**Kick-off: four-jaw pneumatic centring gripper**

Our customer supplies components to machine builders. The builders bolt the gripper to a robot wrist or a loader's slide and make their own fingers. They need to pick up square and rectangular workpieces and bring them to a common centre. The gripper has four jaws at 90° that slide in and out together, without tilting. We plan 1,000 a year.

**Performance**
- 4 mm of travel for each jaw.
- At least 88 N at each of the four jaws at 5 bar, 30 mm in front of the body, when closing on the work. No less when gripping from inside.
- Rectangular work often touches just one opposite pair of jaws. The gripper must bear that in regular use, both ways, at 6 bar.
- Payload 0.9 kg, held by friction.
- 60 cycles a minute.
- Centring repeats within 0.02 mm.

**Supply and surroundings**
- Filtered air at 1 to 6 bar. The body must hold 8 bar.
- Indoors, dry, some dust, -10 to 60 °C.

**Size and mass, without fingers and fittings**
- Inside an 85 mm circle with the jaws open.
- At most 52 mm from mounting face to finger seats.
- At most 450 g.

**What it must fit**
- Mounting plate: a 42 mm spigot up to 1.5 mm high. Screws on a 44 x 28 mm rectangle: M6 from behind on one diagonal, M5 from the front on the other. Two 4 mm dowels stand 53 mm apart on the centre line parallel to the 44 mm side.
- Fingers: each straddles a jaw 8 mm wide (h9) and is held by two M4 screws 12 mm apart, with a 3 mm cross key midway between them.
- Air fittings: M5.
- Position switches: magnetically operated, for a groove 5 mm wide at the mouth and 6.4 mm inside. Builders add them if they want them.

Processes and suppliers are open.

The designer's answer:

Depths (z) run forward from the mounting face. Jaw 1 is at 0°.

**1. What the grip asks for**

- Four jaws at 88 N is the rated case. If one pair takes all the force at 6 bar, each jaw sees about 2 × 88 × 6/5 = 211 N closing.
- Opening uses the full piston area and is about a tenth stronger. I allow 195 N a jaw for a pair at 5 bar, so 195 × 6/5 = 234 N at 6 bar.
- That force acts at z = 74, which is 38.5 mm above the middle of the jaw's guide: 234 × 0.0385 = 9.0 N m of tipping.
- Those are the least forces. With friction at 0.10 (section 3), a pair sees 2 × 109 × 6/5 = 262 N closing, and about 288 N and 11.1 N m opening.

**2. One piston and one wedge keep four jaws centred**

A small cylinder for each jaw would push well, but nothing would tie the jaws together, so the work wouldn't be centred. I use one double-acting piston that moves a cam along the axis. The cam's four slanted T-shaped wings run in grooves in the jaws. Each wing's outer face pushes its jaw out, and its two inner faces pull it in.

The slope gives 0.8 mm of jaw travel for 1 mm of piston travel, or 38.7° from the axis. A slope of 0.4 would double the ideal force, but piston and cam would each need about 5 mm more room. The length would grow from 47 to about 57 mm, past the limit of 52.

The piston travels 5.2 mm. That moves a jaw 4.16 mm, less 0.12/cos 38.7° = 0.15 mm of wedge play, so 4.0 mm remains.

**3. A 40 mm bore, because sliding wedges lose force**

- Closing thrust at 5 bar: π/4 × (40² − 12²) × 0.5 − 25 N of seal drag = 547 N.
- Without friction each jaw gets 547/(4 × 0.8) = 171 N. The rated 88 N needs 51% of that.
- A 32 mm bore with the same stem gives 321 N and 100 N a jaw. It would need 88% efficiency, which a loaded sliding wedge won't reach.

With friction of 0.10 to 0.15, I estimate 91 to 109 N closing at mid-stroke. This is to be tested.

**4. One body, bored from both ends**

A separate cylinder and jaw housing would need a joint that keeps them in line, with its own screws, in a rim already taken by mounting screws, ports and switch grooves. So one aluminium 6061-T6 body, 62 across and 44 long, has the cylinder at the rear and the cam chamber at the front. A wall 2 mm thick divides them.

At 8 bar:
- The dividing wall, taken as a clamped disc 22 across, sees 0.75 × 0.8 × 11²/2² = 18 MPa. With the jaws open, the piston presses on the wall's seal boss with 0.8 × 1,257 = 1,005 N. In the 1.5 mm ring between boss and chamber, about 64 round, that bends with 6 × 1,005/64 × 0.75/2² = 18 MPa too. The crossing slots raise both, but 6061-T6 yields at about 270.
- Between the cap's seal and the M6 threads the wall is 2.08 mm: 0.8 × 21/2.08 = 8 MPa.
- The rear cap is 2.1 mm thick at its centre. Taken as that thin all over and resting on its edge, it sees 1.24 × 0.8 × 21²/2.1² = 99 MPa.
- The cap pushes on its retaining ring with 0.8 × π/4 × 42² = 1,108 N. On about 150 mm² of groove shoulder that is 7 MPa.

**5. Jaws that slide in the body itself**

Each jaw is a steel T: a flange 16 wide and a neck 8 wide. It runs in a T-slot of the hard-anodised body with 0.03 mm of play once coated. Over about 22 mm of guide, that lets a finger's tip lean by 0.03 × 38.5/22 = 0.05 mm with the jaws closed, and a little more with them open; whether this still counts as "without tilting" is a question for the buyer. There are no bushes or rollers.

Jaws and cam are 16MnCr5, case-hardened. In the pair case the wing pulls with up to 262/cos 38.7° = 336 N on two strips 1.7 wide and about 5.5 long, with the jaws open. That is about 18 MPa before friction, which suits hardened steel.

The weak place is the body. The front M5 screws need pockets for their heads, and these leave only 1.05 mm of wall beside the slots of jaws 1 and 3. The mounting pattern and a flange 16 wide leave little room for more. A 0.5 mm root radius under the slot's lips eases the stress.

**6. Guiding a short piston**

A long stem bearing would add length. The stem, 12 across, has a guide 3.7 mm long ahead of its seal, of which 3.3 bears when closed. A 2.2 mm land on the piston shares the side load. Their middles stand 12.4 mm apart closed and 7.4 open. With one jaw alone on the work at 6 bar, I estimate 15 MPa on the guide and 5 on the land, to be tested.

The cam's back stops on the dividing wall when closed. The piston stops on the seal boss when open.

**7. Air and switches**

- Two M5 ports stand 25° to either side of jaw 2. The rear one opens the jaws, the forward one closes them. Each narrows to a 1.3 mm drilling.
- An outside 5/2 valve with throttles feeds them. No hose or cable runs inside.
- A double pilot-operated check valve in the two hoses, close to the ports, holds the air when the supply fails. It would also keep the cylinder under pressure during service, so a hand vent sits between it and each port.
- A pressure switch on the supply blocks lifting below 3 bar. At 3 bar the closing thrust is π/4 × (40² − 12²) × 0.3 − 25 = 318 N. Friction on the work is then about 35 × 318/547 = 20 N, 2.3 times the weight of 0.9 kg.
- A magnet ring on the piston trips switches in two grooves beside jaw 4.

**8. Making 1,000 a year**

- Body: sawn from an extrusion that already has the undercut switch grooves, then turned from both ends, milled, hard anodised and polished in the bore. The volume doesn't justify a casting die.
- Jaws: milled from flat bar, case-hardened, ground on the guide faces, phosphated.
- Cam: turned, milled, case-hardened, ground on the stem, nickel plated. Its wings and the jaws' grooves run as hardened, so they get 0.12 mm of play.
- Piston and rear cap: turned 6061-T6, hard anodised.
- Piston bolt: turned 420 stainless steel, hardened.
- End plate: laser-cut 304 stainless steel, 1 mm.
- Bought: two M3 x 8 countersunk screws, a DIN 472 ring for a 42 bore, the magnet ring, and four nitrile seals, which suit -10 to 60 °C.
- Bought and put in the box for the builder's air lines: the check valve, two hand vents and the pressure switch.

**9. Assembly and service**

1. Grease the bore and slots. Fold the stem seal into its groove.
2. Stand the body on its rear face. Slide in the jaws and leave them 7.5 mm out from closed.
3. Lower the cam from the front. Its wings drop into the grooves and draw the jaws in.
4. Fit the end plate and its screws, with thread locker, to 0.6 N m.
5. Fit magnet and seal to the piston, and push it onto the stem from the rear.
6. Tighten the piston bolt with its O-ring to 5.1 N m, with thread locker. The wings keep the cam from turning.
7. Fit the cap with its O-ring, then the retaining ring.
8. Test for leaks, stroke and force.

Before service, set the work down, shut off the air and open both hand vents. The piston seal and both O-rings can be changed from the rear with the jaws in place. The stem seal needs the cam out.

**10. Check against the brief**

| Target | Verdict |
|---|---|
| 4 mm jaw travel | To be tested: 4.0 mm nominal after wedge play, with nothing to spare for tolerances. Before release, these must be added up and the piston's recess for the seal boss deepened to suit; the cam has 0.3 mm left under the end plate |
| 88 N a jaw, both ways | To be tested; closing is the weaker way |
| One pair alone at 6 bar, regular use | Missed for endless life. I estimate 130 to 145 MPa at the lips' roots when gripping from inside. Hard-anodised 6061 endures about 95 at best. It won't yield, but its life is finite, and a broken lip can drop the work. Before release, the lips must be thicker and the M5 pockets shallower, until the stress stays safely under that limit at 288 N too, and the 88 N must be worked out again, as this costs grip |
| 0.9 kg payload | Met at 5 bar if the grip is: 4 × 88 × 0.1 = 35 N of friction against 8.8 N |
| 60 cycles a minute | To be tested; 5.2 mm at 50 mm/s takes 0.10 s of the 0.5 s available |
| 0.02 mm repeatability | To be tested; air holds the wedge on one flank, but not the stem in its guide. Its 0.035 mm of side play can shift the centre by more than 0.02, so the fits of the stem and the piston's land must be made closer |
| 1 to 6 bar | Motion at 1 bar to be tested, check valve included: 89 N of thrust remains. Friction on the work falls to about 35 × 89/547 = 6 N there, too little for 0.9 kg, so the pressure switch blocks lifting below 3 bar. Question for the buyer: must 0.9 kg hold at 1 bar too, which would take a larger bore? |
| Body holds 8 bar | Met by calculation; proof test to follow |
| 85 mm circle | Met: 76 mm over the open jaws' corners |
| 52 mm length | Met: 47 mm, which leaves 5 for the thicker lips |
| 450 g | Met as drawn: about 390 g. The thicker lips may add 60 at most |
| Dust, -10 to 60 °C | Seals suit the temperature; dust to be tested, as the jaw slots have no wipers |
| Mounting, fingers, ports, switch grooves | Met: 42 mm recess, clear for 2 mm; screws on 44 x 28; dowels 53 apart; jaws 8 h9 with M4 12 apart and a 3 mm key slot; M5 ports; grooves 5 and 6.4 wide. The switching itself is to be tested |

One danger and two trade-offs remain. The grip is lost with the air, since the wedge doesn't lock. The check valve holds the air when the supply fails, for a time to be tested, and the hand vents are there so that nobody opens the cap under pressure. The model doesn't show the changes due before release: it still has the thinner lips, the deeper M5 pockets, the shallower recess in the piston and the looser fits of the stem and the piston's land. It also leaves out the check valve, the hand vents and the pressure switch, which sit in the builder's air lines. The stops are metal on metal, so the throttles must be set. The retaining ring's groove comes within 0.8 mm of the M6 threads. No air presses there, but what that wall bears as the screws are tightened is still to be worked out.

design.py (build123d, millimetres) builds the pieces and their assembly, and ends with product, the parts list, where each made piece names the folder of its shop programs. Its other words: bodies: what moves as one, the first standing still; joins: how the copies of a body hold; joints: a tree, each at 0 in the pose drawn; flexible: thin and springy; stops: copies that meet at the end of a range; couples: gears, screws, belts and cables; order: each copy with the way it comes from, and how far; show: about six seconds of the product at work; stands: false if it is held, hung or bolted down; mounted: what a wall, door or bench holds; part_of: the larger machine; yearly: how many are made in a year; spec: the ratings, loads, sizes and flows of such a product; aside: pushed off its place meanwhile; drives: what moves each axis; tools: tool points with their payload.

FILE: design.py
"""Round four-jaw pneumatic centring gripper: 40 mm bore, double acting, wedge driven."""

from math import atan, cos, degrees, hypot, pi, radians, sin, tan

from build123d import *


# Each made piece lies on the gripper's axis, Z, with z = 0 at the body's rear face and the jaws closed.
# Jaw 1 points along +X, and angles round the axis count from it.
# Running fits are drawn before coating: each face gains 0.0125 by hard anodising, 0.01 by nickel and 0.003 by phosphate.

# Body
BODY_D, BODY_L = 62, 44
RIM_CHAMFER_W, RIM_CHAMFER_L = 2.5, 1.4
EDGE = 0.3
LEAD_W, LEAD_L = 0.4, 0.9  # lead-in for a seal
BORE_D = 40
FLOOR_Z, WALL_Z = 27, 29  # the two faces of the dividing wall
RECESS_D = 42  # H9 centring recess, which also takes the cap
RING_Z, RING_GROOVE_D, RING_GROOVE_W = 2, 44.5, 1.85  # groove to DIN 472 for a 42 bore
RING_GROOVE_LEAD = 0.3  # on its forward edge, which the cap's O-ring passes
STEP_Z = 7.5  # the cap's seat
BOSS_D, BOSS_Z, BOSS_CHAMFER = 19, 21.2, 0.5  # seal boss
WELL_D = BORE_D - 2 * EDGE  # the well round the boss is milled, and its cutter stays clear of the sealing bore
STEM_HOLE_D, STEM_CLEAR_D = 12, 12.4  # the stem's guide ahead of its seal, and the lip behind it, which bears nothing
STEM_GROOVE_D, STEM_GROOVE_Z, STEM_GROOVE_W = 16, BOSS_Z + 1, 2.8
CHAMBER_D, WING_ROOM_R = 22, 21  # room for the cam
SEAT_D, PLATE_T = 38, 1
PLATE_Z = BODY_L - PLATE_T

# Switch grooves, to either side of jaw 4
SWITCH_SPREAD = 35
SWITCH_ANGLES = (270 - SWITCH_SPREAD, 270 + SWITCH_SPREAD)
SWITCH_MOUTH, SWITCH_W, SWITCH_BREAK = 5, 6.4, 0.4
SWITCH_FLOOR_R, SWITCH_SHOULDER_R, SWITCH_LIP_R = 24.5, 28.2, 28.7

# Mounting: M6 from behind or M5 from the front, on 44 x 28, and two 4 H9 seats for ISO 2338 dowels
MOUNT_X, MOUNT_Y = 22, 14
MOUNT_THREADS = [(MOUNT_X, MOUNT_Y), (-MOUNT_X, -MOUNT_Y)]
MOUNT_HOLES = [(MOUNT_X, -MOUNT_Y), (-MOUNT_X, MOUNT_Y)]
MOUNT_M, MOUNT_DEPTH = 6, 12
THROUGH_D, POCKET_W, POCKET_DEPTH = 5.5, 9.5, 9
DOWEL_D, DOWEL_DEPTH, DOWEL_R, DOWEL_SLOT_L, DOWEL_SLOT_CORNER = 4, 4, 26.5, 5, 1.4

# Air ports, M5 x 0.8: (angle, z). The rear one opens the jaws, the forward one closes them.
PORT_SPREAD = 25
OPEN_PORT, CLOSE_PORT = (90 + PORT_SPREAD, 9), (90 - PORT_SPREAD, 26)
PORT_M, PORT_DEPTH = 5, 5
SPOT_D, SPOT_R = 10, 30
ORIFICE_D = 1.3

# Tapped holes: thread -> (pitch, tap drill). The drill goes 3 pitches deeper than the thread.
THREADS = {3: (0.5, 2.5), 4: (0.7, 3.3), 5: (0.8, 4.2), 6: (1.0, 5.0)}
DRILL_POINT = 118

# Jaws and their T-slots
JAW_ANGLES = (0, 90, 180, 270)
JAW_STROKE = 4
JAW_INNER_R, JAW_L, JAW_TOP_Z = 12, 21, 47
JAW_OUTER_R = JAW_INNER_R + JAW_L
SLOT_Z, SLOT_H, SLOT_W, SLOT_RELIEF = 32, 7, 16.4, 0.5
SLOT_ROOT_R = 0.5  # under the lips, which every grip bends
JAW_PLAY = 0.06  # 0.03 once coated
NECK_W = 7.97  # 8 h9, which the finger straddles
NECK_SLOT_W = NECK_W + JAW_PLAY  # 8 H9
FLANGE_W = 16
FLANGE_Z0, FLANGE_Z1 = SLOT_Z + JAW_PLAY / 2, SLOT_Z + SLOT_H - JAW_PLAY / 2
JAW_CHAMFER = 0.5
FINGER_M, FINGER_DEPTH, FINGER_PITCH, FINGER_SINK_D = 4, 8, 12, 5
KEY_W, KEY_DEPTH = 3, 2  # 3 H9 cross slot for the finger's key
KEY_R = JAW_INNER_R + JAW_L / 2
FINGER_RS = (KEY_R - FINGER_PITCH / 2, KEY_R + FINGER_PITCH / 2)
NECK_RELIEF_W, NECK_RELIEF_DEPTH = 0.7, 0.2  # run-out for the grinding wheel
ROOT_W, ROOT_H = NECK_W + 0.3, 0.1  # the strip at the neck's foot that the wheel leaves
LIP_CHAMFER = 0.4  # on the T-slot's lips, clears that strip
NOSE_R, NECK_NOSE_R, NOSE_MITRE, NOSE_TOP_Z = 5.5, 9, 0.5, PLATE_Z - 0.3
NECK_LEAD_W, NECK_LEAD_L = 0.4, 0.7  # leads the neck into its slot

# Wedge: its faces are placed by their distance from the outer one, square to the slope
PISTON_STROKE = 5.2  # 5 for the jaws' stroke, and 0.2 that takes up the wedge's play
WEDGE_RATIO = 0.8  # jaw travel to piston travel
WEDGE_ANGLE = degrees(atan(WEDGE_RATIO))  # from the axis
WEDGE_R = 16  # the outer face's radius at the floor of the T-slot
WEDGE_PLAY = 0.12  # wings and grooves are milled to size and run as hardened; the air holds them on one flank
# Wings and grooves have square inside corners, as side cutters leave them
GROOVE_W, GROOVE_H, MOUTH_W, LIP_T = 8.4, 3, 4.2, 2.5  # the jaw's T-groove
WING_W, WEB_W, HUB_CLEAR = 7.6, 3.6, 0.3  # the cam's T-wing
CAM_D, CAM_T, CAM_ROOT_R = 32, 8.5, 3.5
CAM_LEAD = 0.5  # all round the cam's back, leads the wings into slots and grooves
JAW_ENTRY = CAM_D / 2 - NECK_NOSE_R + 0.5  # with the jaws this far out, give or take 0.5, the wings drop into the grooves
STEM_D, STEM_Z = STEM_HOLE_D - 0.08, 14  # 0.035 of play once coated
STEM_LEAD_W, STEM_LEAD_L = 0.4, 0.7
STEM_RELIEF_D, STEM_RELIEF_W, STEM_RELIEF_RAMP = 11.6, 0.7, 0.3  # run-out for the grinding wheel
STEM_THREAD_DEPTH = 9

# Piston
PISTON_D, PISTON_Z0, PISTON_Z1 = 39.5, 8, 21.4
PISTON_HUB_D, PISTON_RIM_Z = 24, 9
SEAL_GROOVE_D, SEAL_GROOVE_Z, SEAL_GROOVE_W = 32, 10, 3.2
# The land between seal and magnet runs in the bore and shares side loads with the stem's guide.
# One jaw alone at 6 bar presses it with 5 MPa, and the guide with 15.
LAND_D, LAND_Z, LAND_W, LAND_CHAMFER = BORE_D - 0.1, SEAL_GROOVE_Z + SEAL_GROOVE_W, 2.2, 0.2  # 0.05 of play once coated
MAGNET_GROOVE_D, MAGNET_GROOVE_Z, MAGNET_GROOVE_W = 27, LAND_Z + LAND_W, 4.6
PISTON_FRONT_D = 38.5  # enters the well, and leaves the air a way round it
NEST_D, NEST_Z = BOSS_D + 1, BOSS_Z - PISTON_STROKE  # its floor meets the boss when the jaws are open
HEAD_BORE_D, HEAD_SEAT_Z, BOLT_HOLE_D = 9.6, 11.5, 5.3

# Piston bolt, M5 x 10 with a 4 mm socket. Its 5.1 N m give 5.1 kN: 360 MPa in the thread and 130 under the head
BOLT_M, BOLT_L, HEAD_D, HEAD_H = 5, 10, 9.5, 5
BOLT_THREAD_L, BOLT_POINT = 8.5, 0.6
SOCKET_AF, SOCKET_DEPTH, SOCKET_PILOT_D, SOCKET_PILOT_DEPTH = 4, 2.5, 4.1, 2.8
BOLT_RING_ID, BOLT_RING_CORD = 8, 1
BOLT_GROOVE_Z, BOLT_GROOVE_W = 9.2, 1.3

# Rear cap
CAP_D, CAP_Z = RECESS_D - 0.1, 3.9  # 0.15 of end play behind the retaining ring
CAP_RELIEF_D, CAP_RELIEF_DEPTH = 11, 1.5  # clears the bolt's head
CAP_RING_ID, CAP_RING_CORD = 39.5, 1.5
CAP_GROOVE_D, CAP_GROOVE_Z, CAP_GROOVE_W = 39.6, 4.7, 2  # squeezes the O-ring by 20%

# End plate and its screws, ISO 7046 M3 x 8
PLATE_D = SEAT_D - 0.5
NOTCH_W, NOTCH_R, NOTCH_CORNER = 8.6, JAW_INNER_R - 0.5, 0.3
SCREW_SPACING = 21
SCREWS = [(-SCREW_SPACING / 2, SCREW_SPACING / 2), (SCREW_SPACING / 2, -SCREW_SPACING / 2)]
SCREW_M, SCREW_L, SCREW_HEAD_D, SCREW_DEPTH = 3, 8, 5.5, 8
CROSS_L, CROSS_W, CROSS_FLOOR_L, CROSS_DEPTH = 3.2, 0.8, 1.2, 1.7  # the screw's recess
CROSS_CORE, CROSS_TAPER = 1.7, 15  # the tapered square between its four wings
PLATE_SINK_D = 6.3  # the standard head's cone, so that it lies flush
PLATE_HOLE_D = 4.8  # leaves a land under the countersink
SCREW_SINK_D = PLATE_HOLE_D  # in the body, clears the rest of the head

# Retaining ring, DIN 472 42 x 1.75
RING_T, RING_BACK_W, RING_END_W, RING_FILLET, RING_EDGE_R = 1.75, 4.1, 2.3, 0.6, 0.3
RING_EYE_R, RING_EYE_SPREAD, RING_EYE_D, RING_LUG_D, RING_GAP_ANGLE = 18.8, 20, 2.5, 4.8, 86.5

# Bought seals and magnet
PISTON_SEAL_W, STEM_SEAL_W, SEAL_PRESS = 2.6, 2.5, 0.3
MAGNET_D, MAGNET_W, MAGNET_SPLIT = PISTON_FRONT_D, MAGNET_GROOVE_W - 0.1, 0.5

# Ratings
RATED_BAR, MOST_BAR, HOLD_BAR = 5, 6, 8  # rated and highest working pressure, and the most that the body must hold
CLOSING_AREA = pi / 4 * (BORE_D**2 - STEM_HOLE_D**2)
SEAL_DRAG_N = 25  # of the two running seals
RATED_N, PEAK_N = (round(CLOSING_AREA * bar / 10 - SEAL_DRAG_N) for bar in (RATED_BAR, MOST_BAR))  # closing, the weaker way
GRIP_N, GRIP_REACH = 88, 30  # each of four jaws, closing, at 5 bar and 30 from the body
PAIR_CLOSING_N, PAIR_OPENING_N = 177, 195  # each of two jaws, when only one pair touches the work

ROLL, AXIS_HEIGHT = 38, BODY_D / 2
POSE = Plane(origin=(BODY_L / 2, 0, AXIS_HEIGHT), x_dir=(0, -sin(radians(ROLL)), cos(radians(ROLL))), z_dir=(-1, 0, 0))

FROM_BASE = (Align.CENTER, Align.CENTER, Align.MIN)


def polar(r, angle, z=0):
    return (r * cos(radians(angle)), r * sin(radians(angle)), z)


def point_length(d):
    """The length of a twist drill's point."""
    return d / 2 / tan(radians(DRILL_POINT / 2))


def drill_depth(m, depth):
    return depth + 3 * THREADS[m][0]


def turned(profile):
    """A solid of revolution about Z from (diameter, z) corners."""
    with BuildPart() as solid:
        with BuildSketch(Plane.XZ):
            Polygon(*[(d / 2, z) for d, z in profile], align=None)
        revolve(axis=Axis.Z)
    return solid.part


def tapped_hole(m, depth, sink_d):
    """A blind tapped hole with a countersunk mouth, from z = 0 down."""
    core, deep = THREADS[m][1], drill_depth(m, depth)
    return turned([(0, 0), (sink_d, 0), (m, (m - sink_d) / 2), (m, -depth), (core, -depth), (core, -deep), (0, -deep - point_length(core))])


def wedge_section():
    """The plane square to the wedge's slope. Its x runs across the wing, and its y from the outer face into the cam."""
    a = radians(WEDGE_ANGLE)
    return Plane(origin=(WEDGE_R, 0, SLOT_Z), x_dir=(0, -1, 0), z_dir=(sin(a), 0, -cos(a)))


def switch_groove():
    """Half of a switch groove's section as (radius, half width), from its floor out to the rim."""
    return [(SWITCH_FLOOR_R, SWITCH_W / 2), (SWITCH_SHOULDER_R, SWITCH_W / 2), (SWITCH_LIP_R, SWITCH_MOUTH / 2),
            (BODY_D / 2 - SWITCH_BREAK, SWITCH_MOUTH / 2), (BODY_D / 2, SWITCH_MOUTH / 2 + SWITCH_BREAK)]


def mirrored(side):
    """A whole outline from the corners on its +Y side."""
    return [*[(x, -y) for x, y in side], *reversed(side)]


def flange_plan():
    """The jaw's flange from the front, with mitres that clear the neighbouring jaws."""
    return mirrored([(NOSE_R, NOSE_R - NOSE_MITRE), (FLANGE_W / 2 + NOSE_MITRE, FLANGE_W / 2), (JAW_OUTER_R, FLANGE_W / 2)])


def neck_plan():
    """The jaw's neck from the front, with a lead-in on each side of its nose."""
    return mirrored([(NECK_NOSE_R, NECK_W / 2 - NECK_LEAD_W), (NECK_NOSE_R + NECK_LEAD_L, NECK_W / 2), (JAW_OUTER_R, NECK_W / 2)])


def make_body():
    groove_end = RING_Z + RING_GROOVE_W
    cylinder_room = turned([
        (0, 0), (RECESS_D + 2 * EDGE, 0), (RECESS_D, EDGE), (RECESS_D, RING_Z), (RING_GROOVE_D, RING_Z),
        (RING_GROOVE_D, groove_end), (RECESS_D + 2 * RING_GROOVE_LEAD, groove_end), (RECESS_D, groove_end + RING_GROOVE_LEAD), (RECESS_D, STEP_Z),
        (BORE_D + 2 * LEAD_W, STEP_Z), (BORE_D, STEP_Z + LEAD_L), (BORE_D, BOSS_Z - EDGE), (WELL_D, BOSS_Z), (WELL_D, FLOOR_Z),
        (BOSS_D, FLOOR_Z), (BOSS_D, BOSS_Z + BOSS_CHAMFER), (BOSS_D - 2 * BOSS_CHAMFER, BOSS_Z), (0, BOSS_Z)])
    stem_room = turned([
        (0, BOSS_Z), (STEM_CLEAR_D + 2 * EDGE, BOSS_Z), (STEM_CLEAR_D, BOSS_Z + EDGE), (STEM_CLEAR_D, STEM_GROOVE_Z), (STEM_GROOVE_D, STEM_GROOVE_Z),
        (STEM_GROOVE_D, STEM_GROOVE_Z + STEM_GROOVE_W), (STEM_HOLE_D, STEM_GROOVE_Z + STEM_GROOVE_W), (STEM_HOLE_D, WALL_Z - EDGE),
        (STEM_HOLE_D + 2 * EDGE, WALL_Z), (0, WALL_Z)])
    cam_room = turned([(0, WALL_Z), (CHAMBER_D, WALL_Z), (CHAMBER_D, PLATE_Z), (SEAT_D, PLATE_Z), (SEAT_D, BODY_L), (0, BODY_L)])
    mount_thread = tapped_hole(MOUNT_M, MOUNT_DEPTH, MOUNT_M + 2 * EDGE)
    screw_thread = tapped_hole(SCREW_M, SCREW_DEPTH, SCREW_SINK_D)
    port_thread = tapped_hole(PORT_M, PORT_DEPTH, PORT_M + EDGE)
    with BuildPart() as body:
        # Extruded profile with its two switch grooves
        Cylinder(BODY_D / 2, BODY_L, align=FROM_BASE)
        chamfer(body.edges().filter_by(GeomType.CIRCLE).sort_by(Axis.Z)[-1], RIM_CHAMFER_W, RIM_CHAMFER_L, reference=body.faces().sort_by(Axis.Z)[-1])
        chamfer(body.edges().filter_by(GeomType.CIRCLE).sort_by(Axis.Z)[0], EDGE)
        with BuildSketch():
            with Locations([Rot(Z=a) for a in SWITCH_ANGLES]):
                Polygon(*mirrored(switch_groove()), align=None)
        extrude(amount=BODY_L, mode=Mode.SUBTRACT)

        # Cylinder, stem guide and cam chamber
        add([cylinder_room, stem_room, cam_room], mode=Mode.SUBTRACT)

        # Two T-slots that cross, and room for the wings under them
        for plane in (Plane.YZ, Plane.XZ):
            with BuildSketch(plane) as slot:
                with Locations((0, SLOT_Z)):
                    Rectangle(SLOT_W, SLOT_H, align=(Align.CENTER, Align.MIN))
                fillet(slot.vertices().group_by(Axis.Y)[-1], SLOT_ROOT_R)
                with Locations((0, SLOT_Z - SLOT_RELIEF)):
                    Rectangle(NECK_SLOT_W, BODY_L, align=(Align.CENTER, Align.MIN))
                chamfer([v for v in slot.vertices() if abs(v.X) < SLOT_W / 3 and SLOT_Z + 1 < v.Y < BODY_L], LIP_CHAMFER)
            extrude(amount=BODY_D, both=True, mode=Mode.SUBTRACT)
        with BuildSketch(Plane.XY.offset(WALL_Z)):
            for a in JAW_ANGLES[:2]:
                SlotOverall(2 * WING_ROOM_R, NECK_SLOT_W, rotation=a)
        extrude(amount=SLOT_Z - WALL_Z, mode=Mode.SUBTRACT)

        # Mounting threads, through holes and the pockets for their screws' heads
        with Locations([Pos(x, y) * Rot(X=180) for x, y in MOUNT_THREADS]):
            add(mount_thread, mode=Mode.SUBTRACT)
        with Locations([Pos(x, y) * Rot(X=180) for x, y in MOUNT_HOLES]):
            CounterSinkHole(THROUGH_D / 2, THROUGH_D / 2 + EDGE / 2, BODY_L, 90)
        with BuildSketch(Plane.XY.offset(BODY_L)):
            for x, y in MOUNT_HOLES:
                SlotCenterPoint(Vector(x, y).normalized() * BODY_D / 2, (x, y), POCKET_W)
        extrude(amount=-POCKET_DEPTH, mode=Mode.SUBTRACT)

        # Dowel hole and dowel slot
        with BuildSketch():
            with Locations((DOWEL_R, 0)):
                Circle(DOWEL_D / 2)
            with Locations((-DOWEL_R, 0)):
                RectangleRounded(DOWEL_SLOT_L, DOWEL_D, DOWEL_SLOT_CORNER)
        extrude(amount=DOWEL_DEPTH, mode=Mode.SUBTRACT)

        # Threads for the end plate
        with Locations([(x, y, PLATE_Z) for x, y in SCREWS]):
            add(screw_thread, mode=Mode.SUBTRACT)

        # Air ports
        with Locations([Plane(polar(SPOT_R, a, z), z_dir=polar(1, a)) for a, z in (OPEN_PORT, CLOSE_PORT)]):
            Cylinder(SPOT_D / 2, BODY_D / 2, align=FROM_BASE, mode=Mode.SUBTRACT)
            add(port_thread, mode=Mode.SUBTRACT)
            Hole(ORIFICE_D / 2, SPOT_R - BORE_D / 2 + 1)
    return body.part


def make_jaw():
    finger_thread = tapped_hole(FINGER_M, FINGER_DEPTH, FINGER_SINK_D)
    with BuildPart() as jaw:
        # Flange; the chamfer round its nose leads it under the slot's lips
        with BuildSketch(Plane.XY.offset(FLANGE_Z0)):
            Polygon(*flange_plan(), align=None)
        extrude(amount=FLANGE_Z1 - FLANGE_Z0)
        underside, *_, top = jaw.edges().group_by(Axis.Z)
        chamfer([*underside.filter_by(Axis.X), *top.sort_by(Axis.X)[:-1]], JAW_CHAMFER)

        # Neck, with a run-out along each side of its foot
        with BuildSketch(Plane.XY.offset(FLANGE_Z1)):
            Polygon(*neck_plan(), align=None)
        extrude(amount=JAW_TOP_Z - FLANGE_Z1)
        with Locations((JAW_OUTER_R, 0, FLANGE_Z1)):
            Box(JAW_OUTER_R - NECK_NOSE_R, ROOT_W, ROOT_H, align=(Align.MAX, Align.CENTER, Align.MIN))
        with Locations([(0, y, FLANGE_Z1 + ROOT_H) for y in (-NECK_W / 2, NECK_W / 2)]):
            Box(2 * JAW_OUTER_R, 2 * NECK_RELIEF_DEPTH, NECK_RELIEF_W, align=FROM_BASE, mode=Mode.SUBTRACT)

        # Step under the end plate, with a lead-in for the cam's wing; chamfered pads, and the cross slot between them
        with Locations((JAW_INNER_R, 0, NOSE_TOP_Z)):
            Box(JAW_INNER_R, FLANGE_W, JAW_L, align=(Align.MAX, Align.CENTER, Align.MIN), mode=Mode.SUBTRACT)
        with BuildSketch(Plane.XZ):
            with Locations((NECK_NOSE_R, NOSE_TOP_Z)):
                RegularPolygon(JAW_CHAMFER, 4)
        extrude(amount=NECK_W, both=True, mode=Mode.SUBTRACT)
        chamfer(jaw.edges().filter_by(Axis.X).group_by(Axis.Z)[-1], JAW_CHAMFER)
        with Locations((KEY_R, 0, JAW_TOP_Z - KEY_DEPTH)):
            Box(KEY_W, FLANGE_W, KEY_DEPTH, align=FROM_BASE, mode=Mode.SUBTRACT)

        # Slanted nose with its T-groove
        with BuildSketch(wedge_section()):
            Rectangle(GROOVE_W, GROOVE_H, align=(Align.CENTER, Align.MIN))
            Rectangle(MOUTH_W, GROOVE_H + LIP_T, align=(Align.CENTER, Align.MIN))
            with Locations((0, GROOVE_H + LIP_T)):
                Rectangle(2 * FLANGE_W, JAW_L, align=(Align.CENTER, Align.MIN))
        extrude(amount=JAW_L, both=True, mode=Mode.SUBTRACT)

        # Threads for the finger
        with Locations([(r, 0, JAW_TOP_Z) for r in FINGER_RS]):
            add(finger_thread, mode=Mode.SUBTRACT)
    return jaw.part


def make_wedge_cam():
    bolt_thread = tapped_hole(BOLT_M, STEM_THREAD_DEPTH, BOLT_M + 2 * EDGE)
    blank = turned([
        (0, STEM_Z), (STEM_D - 2 * STEM_LEAD_W, STEM_Z), (STEM_D, STEM_Z + STEM_LEAD_L), (STEM_D, WALL_Z - STEM_RELIEF_W),
        (STEM_RELIEF_D, WALL_Z - STEM_RELIEF_W + STEM_RELIEF_RAMP), (STEM_RELIEF_D, WALL_Z), (CAM_D, WALL_Z), (CAM_D, WALL_Z + CAM_T), (0, WALL_Z + CAM_T)])
    with BuildPart() as cam:
        # Turned blank, cut to four arms
        add(blank)
        with BuildSketch(Plane.XY.offset(STEM_Z)) as cross:
            for a in JAW_ANGLES[:2]:
                Rectangle(2 * CAM_D, WING_W, rotation=a)
            fillet([v for v in cross.vertices() if hypot(v.X, v.Y) < WING_W], CAM_ROOT_R)
        extrude(amount=BODY_L, mode=Mode.INTERSECT)
        back = cam.faces().filter_by(Plane.XY).sort_by(Axis.Z)[1]
        chamfer(back.outer_wire().edges(), CAM_LEAD)

        # Each arm's slanted outer face, and the two grooves that leave a flange on a web
        for a in JAW_ANGLES:
            with BuildSketch(Rot(Z=a) * wedge_section().location):
                with Locations((0, WEDGE_PLAY / 2)):
                    Rectangle(2 * WING_W, CAM_T, align=(Align.CENTER, Align.MAX))
                with Locations((WEB_W / 2, GROOVE_H - WEDGE_PLAY / 2)):
                    Rectangle(WING_W, LIP_T + HUB_CLEAR, align=Align.MIN)
                mirror(about=Plane.YZ)
            extrude(amount=2 * CAM_T, both=True, mode=Mode.SUBTRACT)

        # Thread for the piston bolt
        with Locations(Pos(Z=STEM_Z) * Rot(X=180)):
            add(bolt_thread, mode=Mode.SUBTRACT)
    return cam.part


def make_piston():
    outside = turned([
        (0, PISTON_Z0), (PISTON_HUB_D, PISTON_Z0), (PISTON_HUB_D, PISTON_RIM_Z), (PISTON_D - 2 * EDGE, PISTON_RIM_Z), (PISTON_D, PISTON_RIM_Z + EDGE),
        (PISTON_D, LAND_Z), (LAND_D - 2 * LAND_CHAMFER, LAND_Z), (LAND_D, LAND_Z + LAND_CHAMFER),
        (LAND_D, MAGNET_GROOVE_Z - LAND_CHAMFER), (LAND_D - 2 * LAND_CHAMFER, MAGNET_GROOVE_Z), (PISTON_FRONT_D, MAGNET_GROOVE_Z),
        (PISTON_FRONT_D, PISTON_Z1 - EDGE), (PISTON_FRONT_D - 2 * EDGE, PISTON_Z1), (0, PISTON_Z1)])
    inside = turned([
        (0, PISTON_Z0), (HEAD_BORE_D + 2 * EDGE, PISTON_Z0), (HEAD_BORE_D, PISTON_Z0 + LEAD_L), (HEAD_BORE_D, HEAD_SEAT_Z), (BOLT_HOLE_D, HEAD_SEAT_Z),
        (BOLT_HOLE_D, STEM_Z), (STEM_HOLE_D, STEM_Z), (STEM_HOLE_D, NEST_Z - EDGE), (STEM_HOLE_D + 2 * EDGE, NEST_Z), (NEST_D, NEST_Z),
        (NEST_D, PISTON_Z1 - EDGE), (NEST_D + 2 * EDGE, PISTON_Z1), (0, PISTON_Z1)])
    with BuildPart() as piston:
        add(outside)
        add(inside, mode=Mode.SUBTRACT)
        # Grooves for the seal and the magnet
        for d, z, w in ((SEAL_GROOVE_D, SEAL_GROOVE_Z, SEAL_GROOVE_W), (MAGNET_GROOVE_D, MAGNET_GROOVE_Z, MAGNET_GROOVE_W)):
            with BuildSketch(Plane.XY.offset(z)):
                Circle(BORE_D / 2)
                Circle(d / 2, mode=Mode.SUBTRACT)
            extrude(amount=w, mode=Mode.SUBTRACT)
    return piston.part


def make_piston_bolt():
    top, tip = HEAD_SEAT_Z - HEAD_H, HEAD_SEAT_Z + BOLT_L
    blank = turned([
        (0, top), (HEAD_D - 2 * EDGE, top), (HEAD_D, top + EDGE), (HEAD_D, BOLT_GROOVE_Z), (BOLT_RING_ID, BOLT_GROOVE_Z),
        (BOLT_RING_ID, BOLT_GROOVE_Z + BOLT_GROOVE_W), (HEAD_D, BOLT_GROOVE_Z + BOLT_GROOVE_W), (HEAD_D, HEAD_SEAT_Z - EDGE), (HEAD_D - 2 * EDGE, HEAD_SEAT_Z),
        (BOLT_M, HEAD_SEAT_Z), (BOLT_M, tip - BOLT_POINT), (BOLT_M - 2 * BOLT_POINT, tip), (0, tip)])
    floor = top + SOCKET_PILOT_DEPTH
    pilot = turned([(0, top), (SOCKET_PILOT_D, top), (SOCKET_PILOT_D, floor), (0, floor + point_length(SOCKET_PILOT_D))])
    with BuildPart() as bolt:
        add(blank)
        add(pilot, mode=Mode.SUBTRACT)
        with BuildSketch(Plane.XY.offset(top)):
            RegularPolygon(SOCKET_AF / 2, 6, major_radius=False)
        extrude(amount=SOCKET_DEPTH, mode=Mode.SUBTRACT)
    return bolt.part


def make_rear_cap():
    with BuildPart() as cap:
        with Locations((0, 0, CAP_Z)):
            Cylinder(CAP_D / 2, STEP_Z - CAP_Z, align=FROM_BASE)
        chamfer(cap.edges().filter_by(GeomType.CIRCLE).sort_by(Axis.Z)[-1], EDGE)
        with BuildSketch(Plane.XY.offset(CAP_GROOVE_Z)):
            Circle(RECESS_D / 2)
            Circle(CAP_GROOVE_D / 2, mode=Mode.SUBTRACT)
        extrude(amount=CAP_GROOVE_W, mode=Mode.SUBTRACT)
        with Locations((0, 0, STEP_Z)):
            Hole(CAP_RELIEF_D / 2, CAP_RELIEF_DEPTH)
    return cap.part


def make_end_plate():
    with BuildPart() as plate:
        with BuildSketch(Plane.XY.offset(PLATE_Z)):
            Circle(PLATE_D / 2)
            with PolarLocations(NOTCH_R, len(JAW_ANGLES)):
                RectangleRounded(JAW_L, NOTCH_W, NOTCH_CORNER, align=(Align.MIN, Align.CENTER), mode=Mode.SUBTRACT)
        extrude(amount=PLATE_T)
        with Locations([(x, y, BODY_L) for x, y in SCREWS]):
            CounterSinkHole(PLATE_HOLE_D / 2, PLATE_SINK_D / 2, PLATE_T, 90)
    return plate.part


def make_plate_screw():
    """ISO 7046 M3 x 8 with a cross recess; the top of its head is at z = 0."""
    rim, cone = (PLATE_SINK_D - SCREW_HEAD_D) / 2, (PLATE_SINK_D - SCREW_M) / 2
    blank = turned([(0, 0), (SCREW_HEAD_D, 0), (SCREW_HEAD_D, -rim), (SCREW_M, -cone), (SCREW_M, EDGE - SCREW_L), (SCREW_M - 2 * EDGE, -SCREW_L), (0, -SCREW_L)])
    with BuildPart() as screw:
        add(blank)
        for plane in (Plane.XZ, Plane.YZ):
            with BuildSketch(plane):
                Polygon((-CROSS_L / 2, 0), (-CROSS_FLOOR_L / 2, -CROSS_DEPTH), (CROSS_FLOOR_L / 2, -CROSS_DEPTH), (CROSS_L / 2, 0), align=None)
            extrude(amount=CROSS_W / 2, both=True, mode=Mode.SUBTRACT)
        with BuildSketch():
            Rectangle(CROSS_CORE, CROSS_CORE, rotation=45)
        extrude(amount=-CROSS_DEPTH, taper=CROSS_TAPER, mode=Mode.SUBTRACT)
    return screw.part


def make_retaining_ring():
    """DIN 472 as it sits in its groove, with the gap toward +X."""
    outer = RING_GROOVE_D / 2
    with BuildPart() as ring:
        with BuildSketch() as plan:
            Circle(outer)
            with Locations(((RING_BACK_W - RING_END_W) / 2, 0)):
                Circle(outer - (RING_BACK_W + RING_END_W) / 2, mode=Mode.SUBTRACT)
            Polygon((0, 0), polar(2 * outer, -RING_EYE_SPREAD)[:2], polar(2 * outer, RING_EYE_SPREAD)[:2], align=None, mode=Mode.SUBTRACT)
            eyes = [Rot(Z=a) * Pos(RING_EYE_R, 0) for a in (-RING_EYE_SPREAD, RING_EYE_SPREAD)]
            with Locations(eyes):
                Circle(RING_LUG_D / 2)
                Rectangle(RING_LUG_D, RING_LUG_D, align=(Align.MIN, Align.CENTER))
                Circle(RING_EYE_D / 2, mode=Mode.SUBTRACT)
            Circle(outer, mode=Mode.INTERSECT)
            fillet(plan.faces()[0].outer_wire().vertices().filter_by(lambda v: RING_EYE_R + 0.5 < hypot(v.X, v.Y) < outer - 0.5 and v.X > 0), RING_FILLET)
        extrude(amount=RING_T)
        # Stamping rolls the inner edge of the side that shows
        fillet([e for e in ring.faces().sort_by(Axis.Z)[0].outer_wire().edges() if (e @ 0.5).length < outer - RING_EDGE_R], RING_EDGE_R)
    return ring.part


def make_piston_seal():
    """Two lobes, one inside the other; drawn free, so that they press on the groove's floor and on the bore."""
    with BuildPart() as seal:
        with BuildSketch(Plane.XZ):
            with Locations(((SEAL_GROOVE_D + PISTON_SEAL_W) / 2 - SEAL_PRESS, 0), ((BORE_D - PISTON_SEAL_W) / 2 + SEAL_PRESS, 0)):
                Circle(PISTON_SEAL_W / 2)
        revolve(axis=Axis.Z)
    return seal.part


def make_stem_seal():
    """A U-ring with its heel on z = 0 and its lips toward the cylinder; drawn free, with the lips spread."""
    middle, half = (STEM_GROOVE_D + STEM_HOLE_D) / 4, (STEM_GROOVE_D - STEM_HOLE_D) / 4
    lip = [(half - 0.1, 0), (half + SEAL_PRESS, EDGE - STEM_SEAL_W), (half - 0.4, -STEM_SEAL_W), (0.2, -STEM_SEAL_W / 2)]
    with BuildPart() as seal:
        with BuildSketch(Plane.XZ):
            Polygon(*[(middle + r, z) for r, z in lip], *[(middle - r, z) for r, z in reversed(lip)], align=None)
        revolve(axis=Axis.Z)
    return seal.part


def make_magnet_ring():
    """Rubber-bonded ferrite, split so that it can be wrapped into its groove."""
    with BuildPart() as magnet:
        with BuildSketch():
            Circle(MAGNET_D / 2)
            Circle(MAGNET_GROOVE_D / 2, mode=Mode.SUBTRACT)
            Rectangle(MAGNET_D, MAGNET_SPLIT, align=(Align.MIN, Align.CENTER), mode=Mode.SUBTRACT)
        extrude(amount=MAGNET_W / 2, both=True)
    return magnet.part


def make_o_ring(bore, cord):
    with BuildPart() as ring:
        Torus((bore + cord) / 2, cord / 2)
    return ring.part


def at(*point):
    """A point of the gripper, in the product's frame."""
    return [round(v, 4) for v in POSE.from_local_coords(Vector(*point))]


def way(*direction):
    """A direction of the gripper, in the product's frame."""
    return [round(v, 6) for v in POSE.from_local_coords(Vector(*direction)) - POSE.origin]


if __name__ == "__main__":
    place = POSE.location
    jaw, screw = make_jaw(), make_plate_screw()
    assembly = Compound(children=[
        place * make_body(),  # Body-1
        *[place * Rot(Z=a) * jaw for a in JAW_ANGLES],  # Jaw
        place * make_wedge_cam(),  # Wedge cam-1
        place * make_piston(),  # Piston-1
        place * make_piston_bolt(),  # Piston bolt-1
        place * make_rear_cap(),  # Rear cap-1
        place * make_end_plate(),  # End plate-1
        *[place * Pos(x, y, BODY_L) * screw for x, y in SCREWS],  # Plate screw
        place * Pos(Z=RING_Z) * Rot(Z=RING_GAP_ANGLE) * make_retaining_ring(),  # Retaining ring-1
        place * Pos(Z=SEAL_GROOVE_Z + SEAL_GROOVE_W / 2) * make_piston_seal(),  # Piston seal-1
        place * Pos(Z=STEM_GROOVE_Z + STEM_GROOVE_W) * make_stem_seal(),  # Stem seal-1
        place * Pos(Z=MAGNET_GROOVE_Z + MAGNET_GROOVE_W / 2) * make_magnet_ring(),  # Magnet ring-1
        place * Pos(Z=CAP_GROOVE_Z + CAP_GROOVE_W / 2) * make_o_ring(CAP_RING_ID, CAP_RING_CORD),  # Cap O-ring-1
        place * Pos(Z=BOLT_GROOVE_Z + BOLT_GROOVE_W / 2) * make_o_ring(BOLT_RING_ID, BOLT_RING_CORD),  # Bolt O-ring-1
    ])

FORWARD, REARWARD = way(0, 0, 1), way(0, 0, -1)
JAWS = list(enumerate(JAW_ANGLES, 1))

product = {
    "name": "Four-jaw pneumatic centring gripper, 40 mm bore",
    "yearly": 1000,
    "pieces": {
        "Body": {"folder": "body", "material": "aluminium 6061-T6", "finish": "anodised aluminium"},
        # Jaws and cam are case-hardened all over, with their threads plugged; the cam's electroless nickel keeps its stem from rusting
        "Jaw": {"folder": "jaw", "material": "case-hardening steel 16MnCr5", "finish": "#7d7977 phosphated steel"},
        "Wedge cam": {"folder": "wedge_cam", "material": "case-hardening steel 16MnCr5", "finish": "nickel",
                      "threads": [{"male": False, "d": BOLT_M, "pitch": THREADS[BOLT_M][0], "from": [0, 0, STEM_Z], "to": [0, 0, STEM_Z + STEM_THREAD_DEPTH]}]},
        "Piston": {"folder": "piston", "material": "aluminium 6061-T6", "finish": "anodised aluminium"},
        "Piston bolt": {"folder": "piston_bolt", "material": "stainless steel 420", "finish": "stainless steel",
                        "threads": [{"male": True, "d": BOLT_M, "pitch": THREADS[BOLT_M][0], "from": [0, 0, HEAD_SEAT_Z + BOLT_L - BOLT_THREAD_L], "to": [0, 0, HEAD_SEAT_Z + BOLT_L]}]},
        "Rear cap": {"folder": "rear_cap", "material": "aluminium 6061-T6", "finish": "anodised aluminium"},
        "End plate": {"folder": "end_plate", "material": "stainless steel 304", "finish": "stainless steel"},
        "Plate screw": {"bought": "countersunk screw ISO 7046 M3x8, cross recess", "material": "steel", "finish": "zinc steel",
                        "threads": [{"male": True, "d": SCREW_M, "pitch": THREADS[SCREW_M][0], "from": [0, 0, (SCREW_M - PLATE_SINK_D) / 2], "to": [0, 0, -SCREW_L]}]},
        "Retaining ring": {"bought": "internal retaining ring (circlip) DIN 472 42x1.75", "material": "spring steel", "finish": "#948c80 nickel", "flexible": True},
        "Piston seal": {"bought": f"two-lobed pneumatic piston seal {BORE_D}x{SEAL_GROOVE_D}x{PISTON_SEAL_W} NBR", "material": "rubber NBR", "finish": "black rubber"},
        "Stem seal": {"bought": f"pneumatic rod lip seal {STEM_HOLE_D}x{STEM_GROOVE_D}x{STEM_SEAL_W} NBR", "material": "rubber NBR", "finish": "black rubber"},
        # Its rubber is filled with ferrite, hence the mass
        "Magnet ring": {"bought": f"split rubber-bonded ferrite magnet ring {MAGNET_D}x{MAGNET_GROOVE_D}x{MAGNET_W}", "material": "rubber NBR", "finish": "#3a302b rubber", "grams": 10},
        "Cap O-ring": {"bought": f"ORING {CAP_RING_ID}x{CAP_RING_CORD}", "material": "rubber NBR"},
        "Bolt O-ring": {"bought": f"ORING {BOLT_RING_ID}x{BOLT_RING_CORD}", "material": "rubber NBR"},
    },
    "bodies": {
        "housing": ["Body-1", "Rear cap-1", "Cap O-ring-1", "Retaining ring-1", "Stem seal-1", "End plate-1", "Plate screw-1", "Plate screw-2"],
        "piston": ["Piston-1", "Wedge cam-1", "Piston bolt-1", "Bolt O-ring-1", "Piston seal-1", "Magnet ring-1"],
        **{f"jaw {n}": [f"Jaw-{n}"] for n, a in JAWS},
    },
    # Thread locker on the bolt (5.1 N m) and on the plate screws (0.6 N m)
    "joins": [["Piston bolt-1", "Wedge cam-1", "glue"], ["Plate screw-1", "Body-1", "glue"], ["Plate screw-2", "Body-1", "glue"]],
    "joints": [
        {"name": "piston", "type": "slide", "on": "housing", "moves": "piston", "at": at(0, 0, FLOOR_Z), "axis": FORWARD, "range": [0, PISTON_STROKE]},
        *[{"name": f"jaw {n}", "type": "slide", "on": "housing", "moves": f"jaw {n}", "at": at(*polar(KEY_R, a, SLOT_Z + SLOT_H / 2)), "axis": way(*polar(1, a)),
           "range": [0, round(WEDGE_RATIO * PISTON_STROKE, 2)]} for n, a in JAWS],
    ],
    "stops": [
        {"joint": "piston", "at": 0, "between": ["Wedge cam-1", "Body-1"]},
        {"joint": "piston", "at": PISTON_STROKE, "between": ["Piston-1", "Body-1"]},
    ],
    # The wedge drives each jaw both ways. It doesn't lock itself, so the grip is lost with the air.
    "couples": [{"follows": f"jaw {n}", "drive": "piston", "ratio": WEDGE_RATIO, "between": [f"Jaw-{n}", "Wedge cam-1"]} for n, a in JAWS],
    # Supply: filtered air at 1 to 6 bar from an outside 5/2 valve, through the two M5 ports. There are no electrics; the magnet serves optional switches.
    "drives": [{"joint": "piston", "by": ["Body-1", "Piston-1"], "rated": RATED_N, "peak": PEAK_N, "speed": 50}],
    "tools": [{"on": "Jaw-1", "at": at(JAW_INNER_R, 0, BODY_L + GRIP_REACH), "payload_kg": 0.9}],
    "order": [
        {"put": ["Body-1"]},
        {"put": ["Stem seal-1"], "from": REARWARD, "travel": 35},
        *[{"put": [f"Jaw-{n}"], "from": way(*polar(1, a)), "travel": 30} for n, a in JAWS],
        # The body stands on its rear face, with the jaws left standing out. The stem finds its guide, the wings pass the necks and drop into
        # the grooves, and over its last 9 mm the cam draws the four jaws home.
        {"put": ["Wedge cam-1"], "from": FORWARD, "travel": 35, "aside": {f"Jaw-{n}": way(*polar(JAW_ENTRY, a)) for n, a in JAWS}},
        {"put": ["End plate-1"], "from": FORWARD, "travel": 10},
        {"put": ["Plate screw-1", "Plate screw-2"], "from": FORWARD, "travel": 15},
        {"group": "piston", "steps": [
            {"put": ["Piston-1"]},
            {"put": ["Magnet ring-1"], "from": FORWARD, "travel": 10},
            {"put": ["Piston seal-1"], "from": REARWARD, "travel": 10}]},
        {"put": ["@piston"], "from": REARWARD, "travel": 25},
        {"group": "bolt", "steps": [{"put": ["Piston bolt-1"]}, {"put": ["Bolt O-ring-1"], "from": FORWARD, "travel": 18}]},
        {"put": ["@bolt"], "from": REARWARD, "travel": 30},
        {"group": "cap", "steps": [{"put": ["Rear cap-1"]}, {"put": ["Cap O-ring-1"], "from": FORWARD, "travel": 6}]},
        {"put": ["@cap"], "from": REARWARD, "travel": 12},
        {"put": ["Retaining ring-1"], "from": REARWARD, "travel": 8},
    ],
    "show": [
        {"move": {"piston": PISTON_STROKE}, "seconds": 1},
        {"move": {"piston": PISTON_STROKE / 2}, "seconds": 0.8},
        {"move": {"piston": PISTON_STROKE / 2}, "seconds": 1},
        {"move": {"piston": PISTON_STROKE}, "seconds": 0.8},
        {"move": {"piston": 0}, "seconds": 1.2},
        {"move": {"piston": PISTON_STROKE}, "seconds": 0.5},
        {"move": {"piston": 0}, "seconds": 0.5},
    ],
    "stands": False,
    "mounted": ["Body-1"],
    "part_of": "robot arm",
    "spec": {
        "size": [JAW_TOP_Z, BODY_D, BODY_D],
        "grams": 390,
        "mates": [["Body-1", f"M{PORT_M}"], ["Body-1", f"M{MOUNT_M}"], ["Jaw-1", f"M{FINGER_M}"]],
        # With all four touching the work, each jaw has a quarter of the piston's thrust
        "work": [{"drive": "piston", "by": "fluid", "out": f"jaw {n}", "travel": JAW_STROKE, "newtons": GRIP_N,
                  "rated": round(RATED_N / len(JAWS))} for n, a in JAWS],
        "loads": [
            {"in": "Body-1", "bar": HOLD_BAR},
            # The worst case, one pair alone at the highest working pressure: 1 and 3 gripping from inside, or 2 and 4 from outside
            *[{"on": f"Jaw-{n}", "newtons": round(newtons * MOST_BAR / RATED_BAR), "way": way(*polar(outward, a)), "at": at(*polar(KEY_R, a, BODY_L + GRIP_REACH))}
              for (n, a), (newtons, outward) in zip(JAWS, [(PAIR_OPENING_N, -1), (PAIR_CLOSING_N, 1)] * 2)],
        ],
        # From each port to its side of the piston
        "flows": [
            {"of": "air", "bar": MOST_BAR, "in": at(*polar(SPOT_R - 1, *OPEN_PORT)), "out": at(*polar(PISTON_HUB_D / 2 + 3, OPEN_PORT[0], (STEP_Z + PISTON_RIM_Z) / 2)), "bore": ORIFICE_D},
            {"of": "air", "bar": MOST_BAR, "in": at(*polar(SPOT_R - 1, *CLOSE_PORT)), "out": at(*polar((BOSS_D + BORE_D) / 4, *CLOSE_PORT)), "bore": ORIFICE_D},
        ],
    },
}
